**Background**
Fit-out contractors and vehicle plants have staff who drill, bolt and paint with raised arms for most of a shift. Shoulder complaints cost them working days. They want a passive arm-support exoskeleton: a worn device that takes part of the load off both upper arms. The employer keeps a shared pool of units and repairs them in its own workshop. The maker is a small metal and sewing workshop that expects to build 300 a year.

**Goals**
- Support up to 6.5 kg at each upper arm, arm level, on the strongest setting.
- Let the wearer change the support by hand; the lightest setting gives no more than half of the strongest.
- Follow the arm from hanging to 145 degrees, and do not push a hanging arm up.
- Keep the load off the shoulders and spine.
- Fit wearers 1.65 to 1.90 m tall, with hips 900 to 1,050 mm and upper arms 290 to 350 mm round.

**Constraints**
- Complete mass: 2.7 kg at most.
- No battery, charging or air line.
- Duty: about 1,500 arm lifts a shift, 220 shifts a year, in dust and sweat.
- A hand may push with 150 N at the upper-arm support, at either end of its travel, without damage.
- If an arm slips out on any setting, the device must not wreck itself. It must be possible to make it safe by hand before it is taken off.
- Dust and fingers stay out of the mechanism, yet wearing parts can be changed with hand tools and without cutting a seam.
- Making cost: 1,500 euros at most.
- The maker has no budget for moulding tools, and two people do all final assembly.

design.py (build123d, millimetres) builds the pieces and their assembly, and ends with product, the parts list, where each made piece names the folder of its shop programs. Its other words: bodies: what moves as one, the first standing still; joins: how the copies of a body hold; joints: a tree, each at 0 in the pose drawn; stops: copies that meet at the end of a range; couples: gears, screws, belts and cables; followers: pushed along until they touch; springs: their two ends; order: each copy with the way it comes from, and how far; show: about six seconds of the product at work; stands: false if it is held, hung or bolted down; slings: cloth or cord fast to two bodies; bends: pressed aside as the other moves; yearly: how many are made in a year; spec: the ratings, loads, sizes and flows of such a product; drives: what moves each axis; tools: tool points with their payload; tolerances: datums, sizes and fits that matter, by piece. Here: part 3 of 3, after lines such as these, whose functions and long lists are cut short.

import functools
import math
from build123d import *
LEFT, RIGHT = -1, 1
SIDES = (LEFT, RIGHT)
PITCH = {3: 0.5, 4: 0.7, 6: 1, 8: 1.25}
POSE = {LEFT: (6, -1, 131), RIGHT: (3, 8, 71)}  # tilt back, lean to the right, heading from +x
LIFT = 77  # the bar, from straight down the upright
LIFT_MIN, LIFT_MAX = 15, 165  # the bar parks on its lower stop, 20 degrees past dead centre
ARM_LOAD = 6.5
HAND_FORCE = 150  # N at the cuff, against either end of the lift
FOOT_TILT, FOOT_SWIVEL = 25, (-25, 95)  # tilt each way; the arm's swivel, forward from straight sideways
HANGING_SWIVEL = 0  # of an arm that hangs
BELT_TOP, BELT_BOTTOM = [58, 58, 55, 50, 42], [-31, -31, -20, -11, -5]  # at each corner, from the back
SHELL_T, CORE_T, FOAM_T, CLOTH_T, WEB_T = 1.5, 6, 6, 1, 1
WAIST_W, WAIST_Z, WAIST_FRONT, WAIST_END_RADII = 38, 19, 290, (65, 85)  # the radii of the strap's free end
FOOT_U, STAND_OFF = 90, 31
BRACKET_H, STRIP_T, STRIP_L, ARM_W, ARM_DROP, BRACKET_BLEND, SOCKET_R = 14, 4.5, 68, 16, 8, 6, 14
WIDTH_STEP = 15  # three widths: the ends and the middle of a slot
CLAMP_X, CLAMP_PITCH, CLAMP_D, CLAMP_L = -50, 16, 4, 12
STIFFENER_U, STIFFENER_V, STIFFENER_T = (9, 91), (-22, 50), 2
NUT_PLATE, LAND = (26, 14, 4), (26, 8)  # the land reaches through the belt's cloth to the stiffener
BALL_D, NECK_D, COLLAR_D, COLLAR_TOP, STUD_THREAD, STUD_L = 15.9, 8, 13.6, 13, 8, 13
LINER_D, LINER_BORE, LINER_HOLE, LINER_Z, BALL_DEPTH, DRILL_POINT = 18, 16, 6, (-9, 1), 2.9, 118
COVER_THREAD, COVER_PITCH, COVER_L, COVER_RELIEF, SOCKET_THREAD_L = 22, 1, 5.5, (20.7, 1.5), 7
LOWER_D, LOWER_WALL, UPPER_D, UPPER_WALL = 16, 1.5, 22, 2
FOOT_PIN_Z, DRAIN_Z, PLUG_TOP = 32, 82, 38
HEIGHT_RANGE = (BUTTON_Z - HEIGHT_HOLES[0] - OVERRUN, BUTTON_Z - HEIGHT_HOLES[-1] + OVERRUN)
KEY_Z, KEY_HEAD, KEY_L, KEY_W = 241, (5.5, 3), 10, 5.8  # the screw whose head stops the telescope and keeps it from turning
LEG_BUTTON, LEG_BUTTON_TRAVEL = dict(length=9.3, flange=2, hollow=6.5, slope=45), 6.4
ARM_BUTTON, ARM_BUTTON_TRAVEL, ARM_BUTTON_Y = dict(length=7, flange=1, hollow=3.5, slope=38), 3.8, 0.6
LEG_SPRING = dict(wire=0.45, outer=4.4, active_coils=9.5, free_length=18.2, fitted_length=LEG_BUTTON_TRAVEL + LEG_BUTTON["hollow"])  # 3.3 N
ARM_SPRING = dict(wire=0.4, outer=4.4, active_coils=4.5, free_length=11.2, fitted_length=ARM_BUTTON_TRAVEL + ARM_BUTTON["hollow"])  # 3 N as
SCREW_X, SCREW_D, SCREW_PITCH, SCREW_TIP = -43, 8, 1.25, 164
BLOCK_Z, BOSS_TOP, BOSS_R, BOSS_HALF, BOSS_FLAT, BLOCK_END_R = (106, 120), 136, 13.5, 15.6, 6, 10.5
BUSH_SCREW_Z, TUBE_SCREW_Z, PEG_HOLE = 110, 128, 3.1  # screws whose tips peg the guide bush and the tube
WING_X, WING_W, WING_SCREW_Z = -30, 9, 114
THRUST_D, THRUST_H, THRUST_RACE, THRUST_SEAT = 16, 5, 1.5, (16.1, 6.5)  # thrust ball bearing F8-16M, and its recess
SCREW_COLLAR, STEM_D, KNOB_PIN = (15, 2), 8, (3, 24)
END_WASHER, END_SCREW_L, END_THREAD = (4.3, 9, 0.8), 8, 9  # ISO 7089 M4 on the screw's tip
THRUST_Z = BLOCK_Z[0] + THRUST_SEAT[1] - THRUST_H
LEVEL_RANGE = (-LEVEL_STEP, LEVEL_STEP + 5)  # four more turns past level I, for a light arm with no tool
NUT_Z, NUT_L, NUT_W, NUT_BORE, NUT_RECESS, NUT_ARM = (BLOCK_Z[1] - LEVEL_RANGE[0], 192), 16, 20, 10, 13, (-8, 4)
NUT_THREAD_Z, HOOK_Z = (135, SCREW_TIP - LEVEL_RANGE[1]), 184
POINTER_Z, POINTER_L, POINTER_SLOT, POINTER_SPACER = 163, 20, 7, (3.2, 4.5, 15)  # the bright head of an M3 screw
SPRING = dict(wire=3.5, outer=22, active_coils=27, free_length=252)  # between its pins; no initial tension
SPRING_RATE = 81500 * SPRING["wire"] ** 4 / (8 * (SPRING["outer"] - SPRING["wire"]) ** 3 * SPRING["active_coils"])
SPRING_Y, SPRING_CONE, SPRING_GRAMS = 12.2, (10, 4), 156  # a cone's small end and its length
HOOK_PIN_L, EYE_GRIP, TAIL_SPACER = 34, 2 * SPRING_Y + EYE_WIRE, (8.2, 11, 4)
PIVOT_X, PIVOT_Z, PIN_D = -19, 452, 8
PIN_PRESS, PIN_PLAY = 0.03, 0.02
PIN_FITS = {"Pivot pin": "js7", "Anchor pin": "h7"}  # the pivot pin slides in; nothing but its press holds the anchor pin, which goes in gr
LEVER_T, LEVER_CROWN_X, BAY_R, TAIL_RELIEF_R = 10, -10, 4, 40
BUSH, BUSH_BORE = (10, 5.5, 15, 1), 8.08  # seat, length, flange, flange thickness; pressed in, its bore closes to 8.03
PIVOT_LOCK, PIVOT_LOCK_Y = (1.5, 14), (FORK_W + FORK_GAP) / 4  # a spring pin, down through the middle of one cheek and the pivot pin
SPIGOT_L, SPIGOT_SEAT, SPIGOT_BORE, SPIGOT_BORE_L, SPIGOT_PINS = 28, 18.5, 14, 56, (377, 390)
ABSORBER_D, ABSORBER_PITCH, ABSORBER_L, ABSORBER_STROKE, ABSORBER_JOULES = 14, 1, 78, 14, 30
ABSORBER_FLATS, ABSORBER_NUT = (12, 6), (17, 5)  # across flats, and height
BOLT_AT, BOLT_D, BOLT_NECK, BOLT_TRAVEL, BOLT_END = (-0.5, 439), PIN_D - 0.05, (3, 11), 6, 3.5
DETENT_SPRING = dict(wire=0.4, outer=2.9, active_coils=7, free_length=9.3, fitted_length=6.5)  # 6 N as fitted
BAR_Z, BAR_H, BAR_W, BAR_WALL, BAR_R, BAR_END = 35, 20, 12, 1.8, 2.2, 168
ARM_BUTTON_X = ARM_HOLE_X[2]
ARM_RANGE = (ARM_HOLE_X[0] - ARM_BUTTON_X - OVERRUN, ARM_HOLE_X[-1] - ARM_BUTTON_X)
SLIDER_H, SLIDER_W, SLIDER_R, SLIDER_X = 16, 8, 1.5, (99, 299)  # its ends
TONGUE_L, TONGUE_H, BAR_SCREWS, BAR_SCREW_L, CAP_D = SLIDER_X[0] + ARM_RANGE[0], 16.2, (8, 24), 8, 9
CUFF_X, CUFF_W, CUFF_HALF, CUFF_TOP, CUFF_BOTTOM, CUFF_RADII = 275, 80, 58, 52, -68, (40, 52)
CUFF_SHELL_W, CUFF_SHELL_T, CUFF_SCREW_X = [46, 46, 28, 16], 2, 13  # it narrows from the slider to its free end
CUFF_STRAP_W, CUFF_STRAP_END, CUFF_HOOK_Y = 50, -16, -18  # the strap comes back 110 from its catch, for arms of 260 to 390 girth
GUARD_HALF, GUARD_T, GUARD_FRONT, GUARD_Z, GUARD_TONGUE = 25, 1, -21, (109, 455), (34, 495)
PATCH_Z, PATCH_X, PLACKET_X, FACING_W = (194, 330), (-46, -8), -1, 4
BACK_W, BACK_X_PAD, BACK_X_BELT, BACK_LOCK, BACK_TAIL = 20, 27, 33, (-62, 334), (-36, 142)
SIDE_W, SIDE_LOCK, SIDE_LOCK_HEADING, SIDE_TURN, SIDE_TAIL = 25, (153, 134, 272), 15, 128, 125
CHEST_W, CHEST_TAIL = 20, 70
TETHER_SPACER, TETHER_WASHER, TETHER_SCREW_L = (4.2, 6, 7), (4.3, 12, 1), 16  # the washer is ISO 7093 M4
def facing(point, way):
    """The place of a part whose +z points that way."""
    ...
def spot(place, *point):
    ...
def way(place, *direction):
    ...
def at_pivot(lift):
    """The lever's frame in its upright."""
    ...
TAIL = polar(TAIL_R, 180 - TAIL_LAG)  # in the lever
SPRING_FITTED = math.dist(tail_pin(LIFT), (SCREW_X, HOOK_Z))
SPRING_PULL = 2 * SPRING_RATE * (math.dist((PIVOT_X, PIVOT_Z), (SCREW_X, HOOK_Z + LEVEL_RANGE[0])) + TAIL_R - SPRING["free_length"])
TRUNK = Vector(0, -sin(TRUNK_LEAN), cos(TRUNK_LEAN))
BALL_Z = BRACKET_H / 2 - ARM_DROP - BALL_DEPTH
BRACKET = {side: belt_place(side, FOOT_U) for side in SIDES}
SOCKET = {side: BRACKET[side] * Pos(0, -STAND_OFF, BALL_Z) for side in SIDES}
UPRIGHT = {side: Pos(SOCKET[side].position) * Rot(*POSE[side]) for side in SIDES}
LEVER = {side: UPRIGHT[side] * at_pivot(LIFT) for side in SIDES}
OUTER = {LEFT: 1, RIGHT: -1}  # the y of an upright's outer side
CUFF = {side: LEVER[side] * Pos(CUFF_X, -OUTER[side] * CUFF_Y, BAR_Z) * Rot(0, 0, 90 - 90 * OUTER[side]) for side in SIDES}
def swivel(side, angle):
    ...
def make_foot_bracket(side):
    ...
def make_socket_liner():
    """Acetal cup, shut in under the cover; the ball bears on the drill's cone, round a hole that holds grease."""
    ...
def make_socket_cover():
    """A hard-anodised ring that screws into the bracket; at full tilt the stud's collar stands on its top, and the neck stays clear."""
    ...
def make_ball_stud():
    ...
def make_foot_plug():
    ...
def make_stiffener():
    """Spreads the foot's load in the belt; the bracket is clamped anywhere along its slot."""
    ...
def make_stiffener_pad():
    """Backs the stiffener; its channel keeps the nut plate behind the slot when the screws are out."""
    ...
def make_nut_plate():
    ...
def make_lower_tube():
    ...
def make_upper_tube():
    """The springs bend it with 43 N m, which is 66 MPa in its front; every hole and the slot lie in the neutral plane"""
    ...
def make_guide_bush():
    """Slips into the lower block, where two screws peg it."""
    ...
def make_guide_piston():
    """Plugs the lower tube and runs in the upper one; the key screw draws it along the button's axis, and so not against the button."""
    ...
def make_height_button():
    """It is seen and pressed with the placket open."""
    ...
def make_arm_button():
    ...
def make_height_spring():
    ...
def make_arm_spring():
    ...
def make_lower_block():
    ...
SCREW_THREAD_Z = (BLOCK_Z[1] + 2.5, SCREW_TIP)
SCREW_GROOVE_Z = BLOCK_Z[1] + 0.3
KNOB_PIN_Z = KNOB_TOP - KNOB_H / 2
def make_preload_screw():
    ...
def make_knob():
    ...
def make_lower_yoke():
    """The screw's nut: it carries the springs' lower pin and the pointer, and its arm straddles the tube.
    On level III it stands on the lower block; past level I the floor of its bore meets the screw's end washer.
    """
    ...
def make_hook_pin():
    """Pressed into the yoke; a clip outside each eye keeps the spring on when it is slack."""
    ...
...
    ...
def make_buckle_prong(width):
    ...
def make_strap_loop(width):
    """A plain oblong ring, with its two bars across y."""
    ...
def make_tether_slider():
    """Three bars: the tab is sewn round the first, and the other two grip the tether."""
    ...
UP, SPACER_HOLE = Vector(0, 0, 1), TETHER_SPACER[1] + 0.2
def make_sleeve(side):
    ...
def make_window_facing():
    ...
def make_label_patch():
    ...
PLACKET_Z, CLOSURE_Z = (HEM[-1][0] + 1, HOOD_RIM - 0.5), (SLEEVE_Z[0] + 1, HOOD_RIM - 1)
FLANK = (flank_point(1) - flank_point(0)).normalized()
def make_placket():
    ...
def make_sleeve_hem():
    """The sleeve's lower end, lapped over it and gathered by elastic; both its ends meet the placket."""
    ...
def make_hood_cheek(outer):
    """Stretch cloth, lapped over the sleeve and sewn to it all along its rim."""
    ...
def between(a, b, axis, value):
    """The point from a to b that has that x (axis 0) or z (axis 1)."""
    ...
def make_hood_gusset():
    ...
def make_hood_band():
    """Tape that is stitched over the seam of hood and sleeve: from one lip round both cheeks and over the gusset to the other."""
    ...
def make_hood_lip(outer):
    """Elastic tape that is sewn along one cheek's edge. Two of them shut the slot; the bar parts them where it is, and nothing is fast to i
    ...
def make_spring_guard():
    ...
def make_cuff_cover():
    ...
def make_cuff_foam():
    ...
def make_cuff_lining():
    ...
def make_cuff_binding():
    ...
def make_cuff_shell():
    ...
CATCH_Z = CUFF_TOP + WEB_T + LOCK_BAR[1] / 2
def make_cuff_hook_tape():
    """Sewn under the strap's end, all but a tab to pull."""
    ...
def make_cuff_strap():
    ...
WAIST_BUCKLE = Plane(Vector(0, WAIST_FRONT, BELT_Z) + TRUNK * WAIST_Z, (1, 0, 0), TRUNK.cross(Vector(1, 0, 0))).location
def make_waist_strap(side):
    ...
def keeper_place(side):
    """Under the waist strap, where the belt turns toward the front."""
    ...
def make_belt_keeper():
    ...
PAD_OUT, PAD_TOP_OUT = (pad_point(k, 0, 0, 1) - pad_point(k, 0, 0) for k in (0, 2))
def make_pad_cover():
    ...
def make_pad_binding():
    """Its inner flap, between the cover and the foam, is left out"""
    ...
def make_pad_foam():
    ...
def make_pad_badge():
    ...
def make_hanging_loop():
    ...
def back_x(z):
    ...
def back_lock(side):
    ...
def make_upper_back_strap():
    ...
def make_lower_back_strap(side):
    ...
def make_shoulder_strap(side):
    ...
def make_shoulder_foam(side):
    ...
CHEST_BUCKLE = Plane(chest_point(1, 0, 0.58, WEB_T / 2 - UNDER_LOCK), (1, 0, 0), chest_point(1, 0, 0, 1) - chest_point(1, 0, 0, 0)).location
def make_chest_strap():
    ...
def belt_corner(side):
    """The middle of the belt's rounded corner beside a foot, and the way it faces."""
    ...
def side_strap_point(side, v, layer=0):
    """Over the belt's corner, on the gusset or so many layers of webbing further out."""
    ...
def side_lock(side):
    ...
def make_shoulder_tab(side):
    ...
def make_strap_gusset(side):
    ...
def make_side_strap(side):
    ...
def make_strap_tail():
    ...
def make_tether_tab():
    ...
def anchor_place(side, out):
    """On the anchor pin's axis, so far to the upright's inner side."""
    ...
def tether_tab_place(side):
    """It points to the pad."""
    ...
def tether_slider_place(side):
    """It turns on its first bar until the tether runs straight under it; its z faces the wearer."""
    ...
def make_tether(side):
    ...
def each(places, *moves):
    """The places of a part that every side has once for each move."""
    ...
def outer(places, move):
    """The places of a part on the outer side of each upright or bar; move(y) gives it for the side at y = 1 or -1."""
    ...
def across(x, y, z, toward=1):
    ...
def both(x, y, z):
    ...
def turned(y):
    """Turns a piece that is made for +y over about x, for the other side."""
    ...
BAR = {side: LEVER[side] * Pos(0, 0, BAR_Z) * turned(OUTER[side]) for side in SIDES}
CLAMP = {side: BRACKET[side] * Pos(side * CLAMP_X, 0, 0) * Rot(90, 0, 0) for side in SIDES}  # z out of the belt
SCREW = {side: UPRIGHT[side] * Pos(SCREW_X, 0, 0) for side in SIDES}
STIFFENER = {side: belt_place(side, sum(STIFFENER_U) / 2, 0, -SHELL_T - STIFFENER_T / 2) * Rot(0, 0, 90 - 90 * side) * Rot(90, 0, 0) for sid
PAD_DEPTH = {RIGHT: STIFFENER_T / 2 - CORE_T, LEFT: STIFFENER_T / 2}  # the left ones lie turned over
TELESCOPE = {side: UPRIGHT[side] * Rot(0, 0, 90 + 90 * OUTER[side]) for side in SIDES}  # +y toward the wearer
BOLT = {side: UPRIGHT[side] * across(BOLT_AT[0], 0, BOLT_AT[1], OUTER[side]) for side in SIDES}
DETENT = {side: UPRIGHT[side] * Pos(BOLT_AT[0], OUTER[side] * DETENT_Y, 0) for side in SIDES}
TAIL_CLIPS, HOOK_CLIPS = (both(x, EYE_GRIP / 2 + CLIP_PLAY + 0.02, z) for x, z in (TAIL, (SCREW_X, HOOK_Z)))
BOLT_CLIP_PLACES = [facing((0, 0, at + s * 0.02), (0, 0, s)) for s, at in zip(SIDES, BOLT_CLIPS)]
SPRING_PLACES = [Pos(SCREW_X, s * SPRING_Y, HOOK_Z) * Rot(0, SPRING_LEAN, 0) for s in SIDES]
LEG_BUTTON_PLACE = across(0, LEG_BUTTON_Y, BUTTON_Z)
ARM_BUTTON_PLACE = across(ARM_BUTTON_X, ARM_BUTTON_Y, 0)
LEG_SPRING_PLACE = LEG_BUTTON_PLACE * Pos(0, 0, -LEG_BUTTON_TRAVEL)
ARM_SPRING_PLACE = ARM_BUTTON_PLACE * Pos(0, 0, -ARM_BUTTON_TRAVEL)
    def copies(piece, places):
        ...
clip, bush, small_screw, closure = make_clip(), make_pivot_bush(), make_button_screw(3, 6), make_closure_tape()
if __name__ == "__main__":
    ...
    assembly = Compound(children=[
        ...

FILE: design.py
        make_waist_strap(LEFT),  # Left waist strap-1
        make_waist_strap(RIGHT),  # Right waist strap-1
        *copies(make_belt_keeper(), [keeper_place(side) for side in SIDES]),  # Belt keeper
        WAIST_BUCKLE * make_buckle_socket(WAIST_W),  # Waist buckle socket-1
        WAIST_BUCKLE * make_buckle_prong(WAIST_W),  # Waist buckle prong-1
        *copies(make_stiffener(), each(STIFFENER, Pos(0, 0, -STIFFENER_T / 2))),  # Stiffener
        *copies(make_stiffener_pad(), [STIFFENER[side] * Pos(0, 0, PAD_DEPTH[side]) for side in SIDES]),  # Stiffener pad
        make_pad_cover(),  # Pad cover-1
        make_pad_binding(),  # Pad binding-1
        make_pad_foam(),  # Pad foam-1
        make_pad_badge(),  # Pad badge-1
        make_hanging_loop(),  # Hanging loop-1
        *copies(make_upper_back_strap(), [Pos(side * back_x(BACK_LOCK[1]), 0, 0) for side in SIDES]),  # Upper back strap
        *copies(make_ladder_lock(BACK_W), [back_lock(side) for side in SIDES]),  # Back ladder lock
        make_lower_back_strap(LEFT),  # Left back strap-1
        make_lower_back_strap(RIGHT),  # Right back strap-1
        make_shoulder_strap(LEFT),  # Left shoulder strap-1
        make_shoulder_strap(RIGHT),  # Right shoulder strap-1
        make_shoulder_foam(LEFT),  # Left shoulder foam-1
        make_shoulder_foam(RIGHT),  # Right shoulder foam-1
        make_shoulder_tab(LEFT),  # Left shoulder tab-1
        make_shoulder_tab(RIGHT),  # Right shoulder tab-1
        *copies(make_ladder_lock(SIDE_W), [side_lock(side) for side in SIDES]),  # Side ladder lock
        make_side_strap(LEFT),  # Left side strap-1
        make_side_strap(RIGHT),  # Right side strap-1
        *copies(make_strap_tail(), [Plane(side_strap_point(side, BELT_BOTTOM[0]), TRUNK, belt_corner(side)[1]).location for side in SIDES]),  # Strap tail
        make_strap_gusset(LEFT),  # Left strap gusset-1
        make_strap_gusset(RIGHT),  # Right strap gusset-1
        *copies(make_chest_strap(), [CHEST_BUCKLE * Rot(0, 0, 90 - 90 * side) for side in SIDES]),  # Chest strap
        CHEST_BUCKLE * make_buckle_socket(CHEST_W),  # Chest buckle socket-1
        CHEST_BUCKLE * make_buckle_prong(CHEST_W),  # Chest buckle prong-1
        make_tether(LEFT),  # Left tether-1
        make_tether(RIGHT),  # Right tether-1
        *copies(make_tether_slider(), [tether_slider_place(side) for side in SIDES]),  # Tether slider
        *copies(make_tether_tab(), [tether_tab_place(side) for side in SIDES]),  # Tether tab
        *copies(make_washer(*TETHER_SPACER), [anchor_place(side, ANCHOR_L / 2) for side in SIDES]),  # Tether spacer
        *copies(make_washer(*TETHER_WASHER), [anchor_place(side, ANCHOR_L / 2 + TETHER_SPACER[2]) for side in SIDES]),  # Tether washer
        *copies(make_button_screw(4, TETHER_SCREW_L), [anchor_place(side, ANCHOR_L / 2 + TETHER_SPACER[2] + TETHER_WASHER[2]) for side in SIDES]),  # Tether screw
        BRACKET[LEFT] * make_foot_bracket(LEFT),  # Left foot bracket-1
        BRACKET[RIGHT] * make_foot_bracket(RIGHT),  # Right foot bracket-1
        *copies(make_nut_plate(), each(CLAMP, Pos(0, 0, -SHELL_T - STIFFENER_T - NUT_PLATE[2]))),  # Nut plate
        *copies(make_button_screw(CLAMP_D, CLAMP_L), each(CLAMP, *[Pos(s * CLAMP_PITCH / 2, 0, STRIP_T) for s in SIDES])),  # Bracket screw
        *copies(make_socket_liner(), each(SOCKET)),  # Socket liner
        *copies(make_socket_cover(), each(SOCKET)),  # Socket cover
        *copies(make_ball_stud(), each(UPRIGHT)),  # Ball stud
        *copies(make_foot_plug(), each(UPRIGHT)),  # Foot plug
        *copies(make_spring_pin(3, LOWER_D), each(UPRIGHT, facing((0, 0, FOOT_PIN_Z), (1, 0, 0)))),  # Foot pin
        *copies(make_lower_tube(), each(TELESCOPE)),  # Lower tube
        *copies(make_guide_piston(), each(TELESCOPE)),  # Guide piston
        *copies(make_height_button(), each(TELESCOPE, LEG_BUTTON_PLACE)),  # Height button
        *copies(make_height_spring(), each(TELESCOPE, LEG_SPRING_PLACE)),  # Height spring
        *copies(make_upper_tube(), each(TELESCOPE)),  # Upper tube
        *copies(make_key_screw(), each(TELESCOPE, across(0, -LOWER_D / 2, KEY_Z, -1))),  # Key screw
        *copies(make_lower_block(), each(UPRIGHT)),  # Lower block
        *copies(small_screw, each(UPRIGHT, *both(0, BOSS_HALF, TUBE_SCREW_Z), *both(0, BOSS_HALF, BUSH_SCREW_Z))),  # Block screw
        *copies(make_guide_bush(), each(UPRIGHT)),  # Guide bush
        *copies(make_preload_screw(), each(SCREW)),  # Preload screw
        *copies(make_thrust_bearing(), each(SCREW, Pos(0, 0, THRUST_Z))),  # Thrust bearing
        *copies(make_thrust_race(), each(SCREW, Pos(0, 0, THRUST_Z + THRUST_H - THRUST_RACE))),  # Thrust race
        *copies(clip, each(SCREW, Pos(0, 0, SCREW_GROOVE_Z + 0.02))),  # Screw clip
        *copies(make_knob(), each(SCREW)),  # Knob
        *copies(make_spring_pin(*KNOB_PIN), each(SCREW, across(0, 0, KNOB_PIN_Z))),  # Knob pin
        *copies(make_washer(*END_WASHER), each(SCREW, Pos(0, 0, SCREW_TIP))),  # End washer
        *copies(make_button_screw(4, END_SCREW_L), each(SCREW, Pos(0, 0, SCREW_TIP + END_WASHER[2]))),  # End screw
        *copies(make_lower_yoke(), each(UPRIGHT)),  # Lower yoke
        *copies(make_washer(*POINTER_SPACER), outer(SCREW, lambda y: across(0, y * NUT_W / 2, POINTER_Z, y))),  # Pointer spacer
        *copies(make_button_screw(3, POINTER_L), outer(SCREW, lambda y: across(0, y * (NUT_W / 2 + POINTER_SPACER[2]), POINTER_Z, y))),  # Pointer
        *copies(make_hook_pin(), each(SCREW, across(0, 0, HOOK_Z))),  # Hook pin
        *copies(clip, each(UPRIGHT, *HOOK_CLIPS)),  # Hook clip
        *copies(make_main_spring(), each(UPRIGHT, *SPRING_PLACES)),  # Main spring
        *copies(make_hinge_fork(), each(UPRIGHT)),  # Hinge fork
        *copies(make_spring_pin(4, UPPER_D), each(UPRIGHT, *[across(0, 0, z) for z in SPIGOT_PINS])),  # Fork pin
        *copies(make_shock_absorber(), each(UPRIGHT, ABSORBER)),  # Shock absorber
        *copies(make_absorber_plunger(), each(UPRIGHT, ABSORBER)),  # Absorber plunger
        *copies(make_absorber_nut(), each(UPRIGHT, HEEL)),  # Absorber nut
        *copies(make_park_pad(), each(UPRIGHT, at_pivot(LIFT_MIN) * Pos(PARK_PAD_X, 0, NOSE_Z))),  # Park pad
        *copies(make_anchor_pin(), [anchor_place(side, 0) for side in SIDES]),  # Anchor pin
        *copies(make_park_bolt(), each(BOLT)),  # Park bolt
        *copies(clip, each(BOLT, *BOLT_CLIP_PLACES)),  # Bolt clip
        *copies(make_detent_ball(), each(DETENT, Pos(0, 0, DETENT_Z))),  # Detent ball
        *copies(make_detent_spring(), each(DETENT, Pos(0, 0, DETENT_FLOOR))),  # Detent spring
        *copies(make_pivot_pin(), each(UPRIGHT, Pos(PIVOT_X, 0, PIVOT_Z) * Rot(-90, 0, 0))),  # Pivot pin
        *copies(make_spring_pin(*PIVOT_LOCK), each(UPRIGHT, Pos(PIVOT_X, PIVOT_LOCK_Y, PIVOT_Z))),  # Pivot lock
        *copies(make_arm_lever(), each(LEVER)),  # Arm lever
        *copies(bush, each(LEVER, *both(0, LEVER_T / 2, 0))),  # Pivot bush
        *copies(bush, each(LEVER, *both(TAIL[0], LEVER_T / 2, TAIL[1]))),  # Tail bush
        *copies(make_tail_pin(), each(LEVER, across(TAIL[0], 0, TAIL[1]))),  # Tail pin
        *copies(clip, each(LEVER, *TAIL_CLIPS)),  # Tail clip
        *copies(make_washer(*TAIL_SPACER), each(LEVER, *both(TAIL[0], LEVER_T / 2 + BUSH[3] + 0.1, TAIL[1]))),  # Tail spacer
        *copies(make_arm_tube(), each(BAR)),  # Arm tube
        *copies(make_button_screw(3, BAR_SCREW_L), each(BAR, *[across(x, BAR_W / 2, 0) for x in BAR_SCREWS])),  # Bar screw
        *copies(make_cuff_slider(), each(BAR)),  # Cuff slider
        *copies(make_arm_button(), each(BAR, ARM_BUTTON_PLACE)),  # Arm button
        *copies(make_arm_spring(), each(BAR, ARM_SPRING_PLACE)),  # Arm spring
        *copies(make_button_cap(), each(BAR, across(ARM_BUTTON_X, -SLIDER_W / 2, 0))),  # Button cap
        *copies(make_cuff_shell(), each(CUFF)),  # Cuff shell
        *copies(make_button_screw(4, 10), each(CUFF, *[across(s * CUFF_SCREW_X, CUFF_HALF, 0, -1) for s in SIDES])),  # Cuff screw
        *copies(make_cuff_cover(), each(CUFF)),  # Cuff cover
        *copies(make_cuff_foam(), each(CUFF)),  # Cuff foam
        *copies(make_cuff_lining(), each(CUFF)),  # Cuff lining
        *copies(make_cuff_binding(), each(CUFF)),  # Cuff binding
        *copies(make_cuff_strap(), each(CUFF)),  # Cuff strap
        *copies(make_cuff_hook_tape(), each(CUFF)),  # Cuff hook tape
        *copies(make_strap_loop(CUFF_STRAP_W), each(CUFF, Pos(0, 0, CATCH_Z) * Rot(0, 0, 90))),  # Cuff catch
        *copies(make_spring_guard(), each(UPRIGHT)),  # Spring guard
        *copies(small_screw, each(UPRIGHT, *both(WING_X, GUARD_HALF, WING_SCREW_Z))),  # Guard screw
        *copies(make_scale_plate(), outer(UPRIGHT, lambda y: Pos(0, y * GUARD_HALF, POINTER_Z) * Rot(-90 * y, 0, 0))),  # Scale plate
        UPRIGHT[LEFT] * make_sleeve(LEFT),  # Left sleeve-1
        UPRIGHT[RIGHT] * make_sleeve(RIGHT),  # Right sleeve-1
        *copies(make_sleeve_hem(), each(UPRIGHT)),  # Sleeve hem
        *copies(make_window_facing(), outer(UPRIGHT, lambda y: Pos(0, 0, POINTER_Z) * turned(y))),  # Window facing
        *copies(make_label_patch(), outer(UPRIGHT, lambda y: Pos(0, 0, sum(PATCH_Z) / 2) * turned(y))),  # Label patch
        *copies(make_placket(), outer(UPRIGHT, lambda y: Pos(0, 0, sum(PLACKET_Z) / 2) * turned(y))),  # Placket
        *copies(closure, outer(UPRIGHT, lambda y: Pos(0, 0, sum(CLOSURE_Z) / 2) * turned(-y))),  # Sleeve loop tape
        *copies(closure, outer(UPRIGHT, lambda y: Pos(0, 0, sum(CLOSURE_Z) / 2) * turned(-y) * Pos(UP.cross(FLANK) * CLOTH_T))),  # Placket hook tape
        *copies(make_hood_cheek(1), each(UPRIGHT)),  # Left hood cheek
        *copies(make_hood_cheek(-1), each(UPRIGHT)),  # Right hood cheek
        *copies(make_hood_gusset(), each(UPRIGHT)),  # Hood gusset
        *copies(make_hood_band(), each(UPRIGHT)),  # Hood band
        *copies(make_hood_lip(1), each(UPRIGHT)),  # Left hood lip
        *copies(make_hood_lip(-1), each(UPRIGHT)),  # Right hood lip
    ])


def of(side, *names):
    """That side's copies; (name, n) has n on each side."""
    k = SIDES.index(side)
    names = [n if isinstance(n, tuple) else (n, 1) for n in names]
    return [f"{name}-{k * count + j + 1}" for name, count in names for j in range(count)]


def one(side, name):
    return of(side, name)[0]


HAND = {LEFT: "Left", RIGHT: "Right"}
INWARD, FORWARD = {LEFT: "tilt", RIGHT: "lean"}, {LEFT: "lean", RIGHT: "tilt"}  # the names of each ball's two tilts
CLOTH, WEBBING, FOAM, BLACK, BRIGHT = "#48484c fabric", "#4a4a4c fabric", "#303033 fabric", "black anodised", "stainless steel"
DARK_CLOTH, PLASTIC = "#38383a fabric", "#1e1e20 plastic"
AL, AL_HARD, ACETAL, STAINLESS = "aluminium 6061-T6", "aluminium 7075-T6", "acetal (POM)", "stainless steel 303"
ALLOY = "alloy steel 42CrMo4"  # bought quenched and tempered
# Panels are cut hot, which seals their edges; they lap by their seam allowance, or end inside a binding
MADE = {
    ("fabric", CLOTH): ["Left sleeve", "Right sleeve", "Sleeve hem", "Window facing", "Label patch", "Placket", "Left hood cheek", "Right hood cheek", "Hood gusset"],
    ("fabric", DARK_CLOTH): ["Belt shell", "Belt lining", "Lumbar panel", "Belt keeper", "Pad cover", "Pad badge", "Left shoulder strap", "Right shoulder strap",
                                   "Left strap gusset", "Right strap gusset", "Cuff cover", "Cuff lining"],
    ("fabric", WEBBING): ["Left waist strap", "Right waist strap", "Hanging loop", "Upper back strap", "Left back strap", "Right back strap", "Left shoulder tab", "Right shoulder tab", "Left side strap", "Right side strap", "Strap tail",
                          "Chest strap", "Left tether", "Right tether", "Tether tab", "Cuff strap"],
    ("foam", FOAM): ["Belt core", "Belt foam", "Stiffener pad", "Pad foam", "Left shoulder foam", "Right shoulder foam", "Cuff foam"],
    (AL_HARD, "#343436 anodised"): ["Left foot bracket", "Right foot bracket"],
    (AL, BLACK): ["Stiffener", "Lower tube", "Upper tube", "Lower block", "Knob", "Arm tube", "Cuff slider"],
    (AL_HARD, "aluminium"): ["Anchor pin"],
    ("brass C360", "brass"): ["Button cap"],
    (AL_HARD, BLACK): ["Hinge fork", "Arm lever", "Lower yoke", "Cuff shell", "Foot plug", "Socket cover"],
    (ACETAL, PLASTIC): ["Socket liner", "Guide bush", "Guide piston"],
    ("ABS", PLASTIC): ["Spring guard", "Scale plate"],
    (STAINLESS, BRIGHT): ["Height button", "Arm button", "Pivot pin"],
    ("stainless steel 304", BRIGHT): ["Nut plate", "Height spring", "Arm spring", "Detent spring"],
    (ALLOY, "blackened steel"): ["Hook pin"],
    (ALLOY, "nickel"): ["Ball stud", "Preload screw", "Tail pin", "Park bolt"],
    ("rubber", "black rubber"): ["Park pad"],
}
# Every screw is bought with a nylon locking patch, and the ball stud and the socket's cover go in with thread locker
STANDARD = {
    "Bracket screw": "ISO7380 M4x12", "Key screw": "ISO4762 M3x10", "Block screw": "ISO7380 M3x6", "Guard screw": "ISO7380 M3x6", "Bar screw": "ISO7380 M3x8",
    "Cuff screw": "ISO7380 M4x10", "End screw": "ISO7380 M4x8", "End washer": "ISO7089 M4", "Pointer": "ISO7380 M3x20", "Tether screw": "ISO7380 M4x16",
    "Screw clip": "DIN6799 6", "Tail clip": "DIN6799 6", "Hook clip": "DIN6799 6", "Bolt clip": "DIN6799 6", "Detent ball": "BALL 3",
}
SPRING_PINS = {"Foot pin": "3 x 16", "Knob pin": "3 x 24", "Fork pin": "4 x 22", "Pivot lock": "1.5 x 14"}
FITTINGS = {
    "Waist buckle socket": "side-release buckle 38 mm", "Waist buckle prong": "side-release buckle 38 mm", "Chest buckle socket": "side-release buckle 20 mm", "Chest buckle prong": "side-release buckle 20 mm",
    "Back ladder lock": "ladder lock 20 mm", "Side ladder lock": "ladder lock 25 mm", "Tether slider": "three-bar webbing slider 20 mm", "Cuff catch": "webbing loop 50 mm",
}
TAPES = {
    DARK_CLOTH: {"Belt binding": "binding tape 32 mm", "Cuff binding": "binding tape 25 mm", "Pad binding": "binding tape 16 mm", "Cuff hook tape": "hook tape 50 mm",
                 "Placket hook tape": "hook tape 13 mm", "Sleeve loop tape": "loop tape 13 mm"},
    CLOTH: {"Left hood lip": "knitted elastic tape 15 mm", "Right hood lip": "knitted elastic tape 15 mm", "Hood band": "binding tape 11 mm"},
}
pieces = {name: {"folder": name.lower().replace(" ", "_"), "material": material, "finish": finish} for (material, finish), names in MADE.items() for name in names}
pieces |= {name: {"bought": size} for name, size in STANDARD.items()}
pieces |= {name: {"bought": sold_as, "material": ACETAL, "finish": PLASTIC} for name, sold_as in FITTINGS.items()}
pieces |= {name: {"bought": f"slotted spring pin ISO 8752 {size}", "material": "spring steel", "finish": "blackened steel"} for name, size in SPRING_PINS.items()}
pieces |= {name: {"bought": sold_as, "material": "fabric", "finish": finish} for finish, tapes in TAPES.items() for name, sold_as in tapes.items()}
pieces |= {name: {"bought": "flanged dry plain bearing 8 x 10 x 5.5", "material": ACETAL, "finish": "#55554f plastic"} for name in ("Pivot bush", "Tail bush")}
pieces |= {name: {"bought": "thrust ball bearing F8-16M, 8 x 16 x 5", "material": "bearing steel 100Cr6", "finish": BRIGHT} for name in ("Thrust bearing", "Thrust race")}
pieces["Pointer spacer"] = {"bought": "round spacer 3.2 x 4.5 x 15", "material": AL, "finish": BLACK}
pieces["Tail spacer"] = {"bought": "round spacer 8.2 x 11 x 4", "material": ACETAL, "finish": PLASTIC}
pieces["Tether spacer"] = {"bought": "round spacer 4.2 x 6 x 7", "material": STAINLESS, "finish": BRIGHT}
pieces["Tether washer"] = {"bought": "large washer ISO 7093 M4", "material": "mild steel S235", "finish": "blackened steel"}
pieces["Main spring"] = {
    "bought": "extension spring {wire} x {outer} x {free_length}, {active_coils} coils, ".format(**SPRING) + f"{SPRING_RATE:.1f} N/mm, to 510 N, EN 10270-1 DH, shot-peened, with a swivel eye and a long swivel loop",
    "material": "spring steel", "finish": "blackened steel", "grams": SPRING_GRAMS,
}
ABSORBER_THREAD = {"d": ABSORBER_D, "pitch": ABSORBER_PITCH}
ABSORBER_UNIT = {
    "bought": f"hydraulic shock absorber M{ABSORBER_D} x {ABSORBER_PITCH}, {ABSORBER_STROKE} mm stroke, {ABSORBER_JOULES} J, self-compensating for 10 to 40 kg, "
    "side loads to 15 degrees, with end stop, return spring and lock nut",
    "material": ALLOY, "finish": "blackened steel",
}
pieces["Shock absorber"] = ABSORBER_UNIT | {"grams": 43, "threads": [{"male": True, **ABSORBER_THREAD, "from": [0, 0, 0], "to": [0, 0, -ABSORBER_L]}]}
pieces["Absorber plunger"] = ABSORBER_UNIT | {"grams": 12}
pieces["Absorber nut"] = ABSORBER_UNIT | {"threads": [{"male": False, **ABSORBER_THREAD, "from": [0, 0, 0], "to": [0, 0, ABSORBER_NUT[1]]}]}
pieces["Hinge fork"]["threads"] = [{"male": False, **ABSORBER_THREAD, "from": HEEL.position, "to": spot(HEEL, 0, 0, -HEEL_T)}]
for name in ("Bracket screw", "Bar screw", "Pointer"):
    pieces[name]["finish"] = BRIGHT
pieces["Socket cover"]["threads"] = [{"male": True, "d": COVER_THREAD, "pitch": COVER_PITCH, "from": [0, 0, BALL_DEPTH - COVER_L], "to": [0, 0, BALL_DEPTH - COVER_RELIEF[1]]}]
for side in SIDES:
    mouth = BALL_Z + BALL_DEPTH
    pieces[f"{HAND[side]} foot bracket"]["threads"] = [{"male": False, "d": COVER_THREAD, "pitch": COVER_PITCH, "from": [0, -STAND_OFF, mouth], "to": [0, -STAND_OFF, mouth - SOCKET_THREAD_L]}]
pieces["Ball stud"]["threads"] = [{"male": True, "d": STUD_THREAD, "pitch": PITCH[STUD_THREAD], "from": [0, 0, COLLAR_TOP], "to": [0, 0, COLLAR_TOP + STUD_L]}]
pieces["Foot plug"]["threads"] = [{"male": False, "d": STUD_THREAD, "pitch": PITCH[STUD_THREAD], "from": [0, 0, COLLAR_TOP], "to": [0, 0, COLLAR_TOP + STUD_L + 2]}]
pieces["Preload screw"]["threads"] = [{"male": True, "d": SCREW_D, "pitch": SCREW_PITCH, "from": [0, 0, SCREW_THREAD_Z[0]], "to": [0, 0, SCREW_TIP]}]
pieces["Lower yoke"]["threads"] = [{"male": False, "d": SCREW_D, "pitch": SCREW_PITCH, "from": [SCREW_X, 0, NUT_THREAD_Z[0]], "to": [SCREW_X, 0, NUT_THREAD_Z[1]]}]

bodies, joints, stops, couples, followers, springs, slings, bends = {"harness": []}, [], [], [], [], [], [], []
joins = [[a, b, "sew"] for a, b in (
    ("Belt binding-1", "Belt shell-1"), ("Belt binding-1", "Belt lining-1"),
    ("Lumbar panel-1", "Belt shell-1"), ("Pad binding-1", "Pad cover-1"), ("Pad badge-1", "Pad cover-1"), ("Hanging loop-1", "Pad cover-1"))]
BUCKLED = ("Waist buckle socket-1", "Left waist strap-1"), ("Waist buckle prong-1", "Right waist strap-1"), ("Chest buckle socket-1", "Chest strap-1"), ("Chest buckle prong-1", "Chest strap-2")
joins += [[strap, buckle, "sew"] for buckle, strap in BUCKLED]
joins += [[a, b, "glue"] for a, b in (("Belt shell-1", "Belt core-1"), ("Belt core-1", "Belt foam-1"), ("Belt foam-1", "Belt lining-1"))]  # the foams are laminated


def put(names, way=None, travel=40, **more):
    step = {"put": [names] if isinstance(names, str) else names, **more}
    return step | {"from": way, "travel": travel} if way is not None else step


def led_through(*names):
    """Webbing that is threaded through a buckle or ring."""
    return [put(name, in_place="threaded") for name in names]


def bound(name):
    """Tape that is led round a rim as it is sewn on."""
    return [put(name, in_place="wound")]


def slid_on(*pairs):
    """Those buckles and rings."""
    return [put(buckle, along=strap) for buckle, strap in pairs]


def group(name, way, travel, *steps, **more):
    return [{"group": name, "steps": list(steps)}, put("@" + name, way, travel, **more)]


# Belt, pad and cuffs are sewn flat beforehand; here their layers are put on one by one
order = [
    put("Belt shell-1"), put("Belt core-1", TRUNK, 120), put("Lumbar panel-1", (0, -1, 0)),
    *[put(one(side, name), way(CLAMP[side], 0, 0, -1), 20) for side in SIDES for name in ("Stiffener", "Stiffener pad", "Nut plate")],
    put("Belt foam-1", TRUNK, 120), put("Belt lining-1", TRUNK, 120), *bound("Belt binding-1"),
    *led_through("Left waist strap-1", "Right waist strap-1"), *slid_on(*BUCKLED[:2]),
    *[put(one(side, "Belt keeper"), way(keeper_place(side), 0, 0, 1), 20) for side in SIDES],
    *[put(name, belt_corner(side)[1], 20) for side in SIDES for name in (f"{HAND[side]} strap gusset-1", one(side, "Strap tail"))],
    *led_through("Left back strap-1", "Right back strap-1", "Left side strap-1", "Right side strap-1"),
    *slid_on(*[(one(side, f"{name.title()} ladder lock"), f"{HAND[side]} {name} strap-1") for name in ("back", "side") for side in SIDES]), *led_through("Upper back strap-1", "Upper back strap-2"),
    put("Pad cover-1", PAD_OUT), *bound("Pad binding-1"), put("Pad badge-1", PAD_OUT),
    put("Hanging loop-1", -PAD_TOP_OUT, 20), *led_through("Left tether-1", "Right tether-1"),
    *[put(f"{HAND[side]} shoulder strap-1", -PAD_TOP_OUT, 20) for side in SIDES], *[put(f"{HAND[side]} shoulder foam-1", (0, -0.3, -1), 30) for side in SIDES], put("Pad foam-1", -PAD_TOP_OUT, 30),
    *led_through("Left shoulder tab-1", "Right shoulder tab-1", "Chest strap-1", "Chest strap-2"),
    *slid_on(*BUCKLED[2:], ("Tether slider-1", "Left tether-1"), ("Tether slider-2", "Right tether-1")),
]

for side in SIDES:
    Hand, hand, y = HAND[side], HAND[side].lower(), OUTER[side]
    upright, telescope, bar = UPRIGHT[side], TELESCOPE[side], BAR[side]
    up, forward, sideways = way(upright, 0, 0, 1), way(upright, 1, 0, 0), way(upright, 0, 1, 0)
    bracket, sleeve, tether, tab = f"{Hand} foot bracket-1", f"{Hand} sleeve-1", f"{Hand} tether-1", one(side, "Tether tab")
    cheeks, lips = (of(side, f"Left hood {name}", f"Right hood {name}") for name in ("cheek", "lip"))
    leg_spring, arm_spring = one(side, "Height spring"), one(side, "Arm spring")
    c = functools.partial(one, side)
    arm_tube, out = c("Arm tube"), sideways * y
    links = {
        "bracket": [bracket, *of(side, "Nut plate", ("Bracket screw", 2), "Socket liner", "Socket cover")],
        "leg": [leg_spring, *of(side, "Ball stud", "Foot plug", "Foot pin", "Lower tube", "Guide piston", "Key screw")],
        "height button": [c("Height button")],
        "upright": [sleeve, tether, tab, *cheeks, *lips,
                    *of(side, "Upper tube", "Lower block", ("Block screw", 4), "Guide bush", "Thrust race", "Hinge fork", ("Fork pin", 2), "Shock absorber", "Absorber nut", "Park pad", "Detent spring", "Anchor pin", "Pivot pin", "Pivot lock",
                        "Spring guard", ("Guard screw", 2), "Scale plate", "Sleeve hem", "Window facing", "Label patch", "Placket", "Sleeve loop tape", "Placket hook tape", "Hood gusset", "Hood band",
                        "Tether slider", "Tether spacer", "Tether washer", "Tether screw")],
        "park bolt": of(side, "Park bolt", ("Bolt clip", 2)),
        "detent ball": [c("Detent ball")],
        "plunger": [c("Absorber plunger")],
        "knob": of(side, "Preload screw", "Thrust bearing", "Screw clip", "Knob", "Knob pin", "End washer", "End screw"),
        "nut": of(side, "Lower yoke", "Hook pin", ("Hook clip", 2), "Pointer", "Pointer spacer", ("Main spring", 2)),
        "lever": [arm_tube, *of(side, "Arm lever", ("Pivot bush", 2), ("Tail bush", 2), ("Bar screw", 2))],
        "tail pin": of(side, "Tail pin", ("Tail spacer", 2), ("Tail clip", 2)),
        "cuff": [arm_spring, *of(side, "Cuff slider", "Button cap", "Cuff shell", ("Cuff screw", 2), "Cuff cover", "Cuff foam", "Cuff lining", "Cuff binding", "Cuff strap", "Cuff hook tape", "Cuff catch")],
        "arm button": [c("Arm button")],
    }
    bodies |= {f"{hand} {name}": names for name, names in links.items()}

    def joint(name, kind, on, moves, at, axis, **more):
        joints.append({"name": f"{hand} {name}", "type": kind, "on": on if on == "harness" else f"{hand} {on}", "moves": f"{hand} {moves}", "at": at, "axis": axis, **more})

    def stop(name, ends, *between):
        stops.extend({"joint": f"{hand} {name}", "at": at, "between": between} for at in ends)

    socket_up = way(SOCKET[side], 0, 0, 1)
    to_right, to_front = (round(math.degrees(math.asin(a) - math.asin(b))) for a, b in ((up.X, socket_up.X), (up.Y, socket_up.Y)))
    tilts = {name: [-FOOT_TILT - off, FOOT_TILT - off] for name, off in ((INWARD[side], -side * to_right), (FORWARD[side], to_front))}
    turns = [-360 * end / SCREW_PITCH for end in LEVEL_RANGE[::-1]]
    lift_range = [LIFT_MIN - LIFT, LIFT_MAX - LIFT]
    joint("width", "slide", "harness", "bracket", CLAMP[side].position, way(BRACKET[side], side, 0, 0), range=[-WIDTH_STEP, WIDTH_STEP], holds_by=[c("Nut plate"), c("Stiffener")])
    # The wearer's arm and the tether hold the foot, and end its swivel; the ball itself turns all round, and its cover stops the tilt
    joint("foot", "ball", "bracket", "leg", upright.position, up, range=tilts | {"turn": sorted(swivel(side, end) for end in FOOT_SWIVEL)}, holds_by="hand")
    joint("height button", "slide", "leg", "height button", (telescope * LEG_BUTTON_PLACE).position, out, range=[0, LEG_BUTTON_TRAVEL])
    joint("height", "slide", "leg", "upright", spot(upright, 0, 0, KEY_Z), up, range=HEIGHT_RANGE, after={f"{hand} height button": LEG_BUTTON_TRAVEL}, holds_by=[c("Height button"), c("Upper tube")])
    joint("knob", "hinge", "upright", "knob", spot(upright, SCREW_X, 0, BLOCK_Z[0]), up, range=turns, holds_by=[c("Preload screw"), c("Lower yoke")])
    joint("level", "slide", "upright", "nut", spot(upright, SCREW_X, 0, NUT_Z[0]), up, range=LEVEL_RANGE)
    # The wearer's arm holds the lift, and swings out sideways to hang. There the springs are past dead centre, and park the bar on its stop
    # with 4 to 8 N m. The park bolt then locks it, for opening the cuff, taking the unit off and carrying it.
    hanging = {f"{hand} foot.turn": swivel(side, HANGING_SWIVEL)}
    joint("lift", "hinge", "upright", "lever", LEVER[side].position, -sideways, range=lift_range, after=hanging, holds_by="hand")
    joint("park lock", "slide", "upright", "park bolt", BOLT[side].position, -out, range=[0, BOLT_TRAVEL], after=hanging | {f"{hand} lift": lift_range[0]}, holds_by=[c("Detent ball"), c("Park bolt")])
    joint("detent", "slide", "upright", "detent ball", spot(DETENT[side], 0, 0, DETENT_Z), -up, range=[0, DETENT_LIFT + 0.1])
    followers.append({"joint": f"{hand} detent", "between": [c("Detent ball"), c("Park bolt")], "toward": -1})
    absorber_up = way(upright * ABSORBER, 0, 0, 1)
    joint("absorber", "slide", "upright", "plunger", (upright * ABSORBER).position, -absorber_up, range=[0, ABSORBER_STROKE])
    followers.append({"joint": f"{hand} absorber", "between": [c("Absorber plunger"), c("Arm lever")], "toward": -1})
    joint("tail pin", "hinge", "lever", "tail pin", spot(LEVER[side], TAIL[0], 0, TAIL[1]), sideways)
    joint("arm length", "slide", "lever", "cuff", spot(bar, ARM_BUTTON_X, 0, 0), way(bar, 1, 0, 0), range=ARM_RANGE, after={f"{hand} arm button": ARM_BUTTON_TRAVEL}, holds_by=[c("Arm button"), arm_tube],
          comes_out=True)  # past its last hole, with the button pressed once more
    joint("arm button", "slide", "cuff", "arm button", (bar * ARM_BUTTON_PLACE).position, way(bar, 0, -1, 0), range=[0, ARM_BUTTON_TRAVEL])
    for at, screw in zip((-WIDTH_STEP, WIDTH_STEP), of(side, ("Bracket screw", 2))[::side]):
        stop("width", [at], screw, c("Stiffener"))
    stop("height", HEIGHT_RANGE, c("Key screw"), c("Upper tube"))
    stop("level", LEVEL_RANGE[:1], c("Lower yoke"), c("Lower block"))
    stop("level", LEVEL_RANGE[1:], c("Lower yoke"), c("End washer"))
    stop("lift", lift_range[:1], arm_tube, c("Park pad"))
    stop("lift", lift_range[1:], c("Arm lever"), c("Absorber plunger"))
    stop("absorber", [ABSORBER_STROKE], c("Absorber plunger"), c("Shock absorber"))
    for at, name in zip((0, BOLT_TRAVEL), of(side, ("Bolt clip", 2))):
        stop("park lock", [at], name, c("Hinge fork"))
    stop("arm length", ARM_RANGE[:1], c("Cuff slider"), c("Arm lever"))
    couples.append({"follows": f"{hand} level", "drive": f"{hand} knob", "ratio": -SCREW_PITCH / 360, "between": [c("Lower yoke"), c("Preload screw")]})
    for name, place in zip(of(side, ("Main spring", 2)), SPRING_PLACES):
        springs.append({"copy": name, "from": [f"{hand} nut", spot(upright * place, 0, 0, 0)], "to": [f"{hand} tail pin", spot(upright * place, 0, 0, SPRING_FITTED)]})
    for name, place, sizes, seat, button in ((leg_spring, telescope * LEG_SPRING_PLACE, LEG_SPRING, "leg", "height button"), (arm_spring, bar * ARM_SPRING_PLACE, ARM_SPRING, "cuff", "arm button"),
                                             (c("Detent spring"), DETENT[side] * Pos(0, 0, DETENT_FLOOR), DETENT_SPRING, "upright", "detent ball")):
        springs.append({"copy": name, "from": [f"{hand} {seat}", place.position], "to": [f"{hand} {button}", spot(place, 0, 0, sizes["fitted_length"])]})
    slings.append([tether, "harness", f"{hand} upright"])
    bends += [[lip, name] for lip in lips for name in (arm_tube, *of(side, "Arm lever", ("Bar screw", 2)))]
    beside_foot = f"{Hand} side strap-1", c("Strap tail"), f"{Hand} strap gusset-1"
    bends += [[cloth, name] for cloth in beside_foot for name in of(side, "Lower tube", "Upper tube", "Lower block", ("Block screw", 4), "Guide bush")]

    joins += [[a, b, "press"] for a, b in (
        (c("Socket liner"), bracket), (c("Foot pin"), c("Foot plug")), (c("Knob pin"), c("Knob")), (c("Hook pin"), c("Lower yoke")), (c("Button cap"), c("Cuff slider")),
        *[(pin, c("Hinge fork")) for pin in of(side, ("Fork pin", 2), "Pivot lock", "Anchor pin")], *[(name, c("Arm lever")) for name in of(side, ("Pivot bush", 2), ("Tail bush", 2))])]
    joins += [[a, b, "glue"] for a, b in (
        (c("Scale plate"), c("Spring guard")), (c("Stiffener"), "Belt shell-1"), (f"{Hand} shoulder foam-1", f"{Hand} shoulder strap-1"), (f"{Hand} shoulder strap-1", "Pad foam-1"), (c("Upper back strap"), "Pad foam-1"),
        (c("Cuff cover"), c("Cuff foam")), (c("Cuff lining"), c("Cuff foam")), (c("Park pad"), c("Hinge fork")))]
    joins.append([c("Cuff cover"), c("Cuff shell"), "glue"])  # it peels off self-adhesive hook tape
    joins += [[a, b, "sew"] for a, b in (
        (f"{Hand} waist strap-1", "Belt shell-1"), (c("Belt keeper"), "Belt shell-1"), (c("Upper back strap"), "Pad cover-1"), (c("Upper back strap"), c("Back ladder lock")),
        (f"{Hand} back strap-1", "Belt lining-1"), (f"{Hand} shoulder strap-1", "Pad cover-1"),
        (f"{Hand} shoulder tab-1", f"{Hand} shoulder strap-1"), (f"{Hand} shoulder tab-1", c("Side ladder lock")), (c("Strap tail"), f"{Hand} strap gusset-1"),
        (c("Strap tail"), f"{Hand} side strap-1"), (f"{Hand} strap gusset-1", "Belt binding-1"), (c("Chest strap"), f"{Hand} shoulder strap-1"), (tether, "Pad cover-1"), (tab, c("Tether slider")),
        *[(name, sleeve) for name in (*cheeks, *of(side, "Sleeve hem", "Window facing", "Label patch", "Placket", "Sleeve loop tape", "Hood gusset"))], (c("Placket hook tape"), c("Placket")),
        *[(cheek, c(name)) for cheek in cheeks for name in ("Hood gusset", "Hood band")], *zip(lips, cheeks),
        *[(c("Cuff binding"), c(name)) for name in ("Cuff cover", "Cuff lining")], *[(c("Cuff strap"), c(name)) for name in ("Cuff cover", "Cuff catch", "Cuff hook tape")])]
    joins += [[a, b, "sew"] for a, b in (
        (f"{Hand} back strap-1", c("Back ladder lock")), (f"{Hand} side strap-1", c("Side ladder lock")), (c("Tether slider"), tether))]

    belt_out, along, block_screws = way(CLAMP[side], 0, 0, 1), way(bar, 1, 0, 0), of(side, ("Block screw", 4))
    pressed_in = {c("Height button"): out * LEG_BUTTON_TRAVEL}

    def from_both_sides(names, travel=20):
        return [put(name, sideways * s, travel) for name, s in zip(names, (1, -1))]

    def clipped(name, frame, places):
        return [put(clip, -way(frame * place, 1, 0, 0), 20) for clip, place in zip(of(side, (name, 2)), places)]

    order += group(
        f"{hand} foot", belt_out, 40,
        put(bracket), put(c("Socket liner"), socket_up),
        *group(f"{hand} ball", socket_up, 40, put(c("Ball stud")), put(c("Socket cover"), up, turn={"at": upright.position, "axis": socket_up.cross(up).normalized(), "angle": socket_up.get_angle(up)})))
    order += [put(of(side, ("Bracket screw", 2)), belt_out)]
    order += group(
        f"{hand} strut", up, 20,
        put(c("Guide piston")), put(leg_spring, -out), put(c("Height button"), -out), put(c("Lower tube"), -up, aside=pressed_in),
        put(c("Guide bush"), -up, 110), put(c("Foot plug"), -up), put(c("Foot pin"), forward),
        *group(
            f"{hand} spring unit", up, 195,
            put(c("Upper tube")), put(c("Lower block"), -up), *from_both_sides(block_screws[:2]),
            put(of(side, "Thrust race", "Thrust bearing"), -up), put(c("Preload screw"), -up, 70), put(c("Screw clip"), -forward, 20), put(c("Knob"), -up), put(c("Knob pin"), sideways),
            put(c("Lower yoke"), up, 300), put(c("End washer"), up), put(c("End screw"), up), put(c("Hook pin"), sideways),
            put(c("Hinge fork"), up), put(of(side, ("Fork pin", 2)), sideways), put(c("Park pad"), forward, 20), put(c("Anchor pin"), -out, 60),
            put(of(side, "Shock absorber", "Absorber plunger", "Absorber nut"), absorber_up, 120),
            *group(
                f"{hand} hinge", up, 60,
                put(c("Arm lever")), *from_both_sides(of(side, ("Pivot bush", 2))), *from_both_sides(of(side, ("Tail bush", 2))), put(c("Tail pin"), sideways), *from_both_sides(of(side, ("Tail spacer", 2)))),
            put(c("Pivot pin"), sideways), put(c("Pivot lock"), up),
            put(c("Detent spring"), up), put(c("Detent ball"), up), put(c("Park bolt"), out, 50, aside={c("Detent ball"): -up * DETENT_LIFT}), *clipped("Bolt clip", BOLT[side], BOLT_CLIP_PLACES),
            *from_both_sides(of(side, ("Main spring", 2))[::-1], 30), *clipped("Hook clip", upright, HOOK_CLIPS), *clipped("Tail clip", LEVER[side], TAIL_CLIPS),
            aside=pressed_in),
        put(c("Key screw"), out, 20), *from_both_sides(block_screws[2:]),
        *group(
            f"{hand} bar", along, 40,
            put(c("Cuff slider")), put(c("Arm button"), -out, 20), put(arm_spring, -out, 20), put(c("Button cap"), -out, 20),
            put(arm_tube, -along, 90, aside={c("Arm button"): -out * ARM_BUTTON_TRAVEL}),
            put(c("Cuff shell"), -out, 20), put(c("Cuff cover"), along, 90), put(c("Cuff foam"), along, 90), put(of(side, ("Cuff screw", 2)), -out, 20), put(c("Cuff lining"), along, 90),
            *bound(c("Cuff binding")), *led_through(c("Cuff strap")), put(c("Cuff hook tape"), along, 70), *slid_on((c("Cuff catch"), c("Cuff strap")))),
        put(of(side, ("Bar screw", 2)), out, 20),
        put(c("Spring guard"), -forward, 70), *from_both_sides(of(side, ("Guard screw", 2))), put(c("Pointer spacer"), out), put(c("Pointer"), out), put(c("Scale plate"), out),
        *group(  # sewn on the bench; limp, it is spread open and wrapped round
            f"{hand} cover", None, None,
            put(sleeve), put(of(side, "Window facing", "Label patch"), out, 20), put(c("Sleeve loop tape"), -out, 20), put(c("Sleeve hem"), -up, 40),
            *group(f"{hand} flap", forward, 30, put(c("Placket")), put(c("Placket hook tape"), -forward, 20)),
            *from_both_sides(cheeks, 40), *from_both_sides(lips, 40), put(c("Hood gusset"), -forward, 20), *bound(c("Hood band")),
            in_place="opened"))
    order += [*led_through(tab), put(c("Tether spacer"), -out, 20), put(c("Tether washer"), -out, 20), put(c("Tether screw"), -out, 20)]


def arms(lift, angle, outward, back, seconds):
    move = {}
    for side in SIDES:
        hand = HAND[side].lower()
        move |= {f"{hand} lift": lift - LIFT, f"{hand} foot.turn": swivel(side, angle), f"{hand} foot.{INWARD[side]}": side * POSE[side][1] - outward, f"{hand} foot.{FORWARD[side]}": POSE[side][0] - back}
    return {"move": move, "seconds": seconds}


def park_lock(travel):
    return {"move": {f"{HAND[side].lower()} park lock": travel for side in SIDES}, "seconds": 0.4}


SHOW = [arms(160, 60, 5, 8, 1.4), arms(110, 70, 6, 5, 0.9), arms(90, 15, 2, 11, 0.9), arms(LIFT_MIN, HANGING_SWIVEL, 2, 8, 1.1), park_lock(BOLT_TRAVEL), park_lock(0)]
SHOW.append({"move": dict.fromkeys(SHOW[0]["move"], 0), "seconds": 1.2})

# There is no supply, motor, sensor, board or cable: the springs give all the lift. At a level arm that is 8, 12.5 and 17 N m
# on levels I, II and III, and 6 with the knob right out; 1, 7 and 12 at 135 degrees; none at 35.
product = {
    "name": "Passive arm-support exoskeleton",
    "yearly": 300,
    "pieces": pieces,
    "bodies": bodies,
    "joins": joins,
    "joints": joints,
    "stops": stops,
    "couples": couples,
    "followers": followers,
    "springs": springs,
    "slings": slings,
    "bends": bends,
    "order": order,
    "tolerances": {name: {"features": [{"at": [(PIN_D - PIN_PLAY) / 2, 0, 0], "size": size, "ra": 0.8}]} for name, size in PIN_FITS.items()},
    "drives": [],  # passive: the wearer moves every axis
    "stands": False,  # it is worn
    "tools": [{"on": one(side, "Cuff lining"), "at": CUFF[side].position, "payload_kg": ARM_LOAD} for side in SIDES],
    "spec": {
        "grams": 2700,
        "loads": [{"on": one(side, "Cuff shell"), "newtons": round(9.81 * ARM_LOAD), "way": [0, 0, -1], "at": spot(CUFF[side], 0, 0, CUFF_BOTTOM)} for side in SIDES]
        + [{"joint": f"{HAND[side].lower()} lift", "newtons": HAND_FORCE} for side in SIDES],
        "work": [{"drive": f"{HAND[side].lower()} knob", "by": "hand", "out": f"{HAND[side].lower()} level", "travel": LEVEL_RANGE[1] - LEVEL_RANGE[0], "newtons": round(SPRING_PULL)} for side in SIDES],
    },
    "show": SHOW,
}
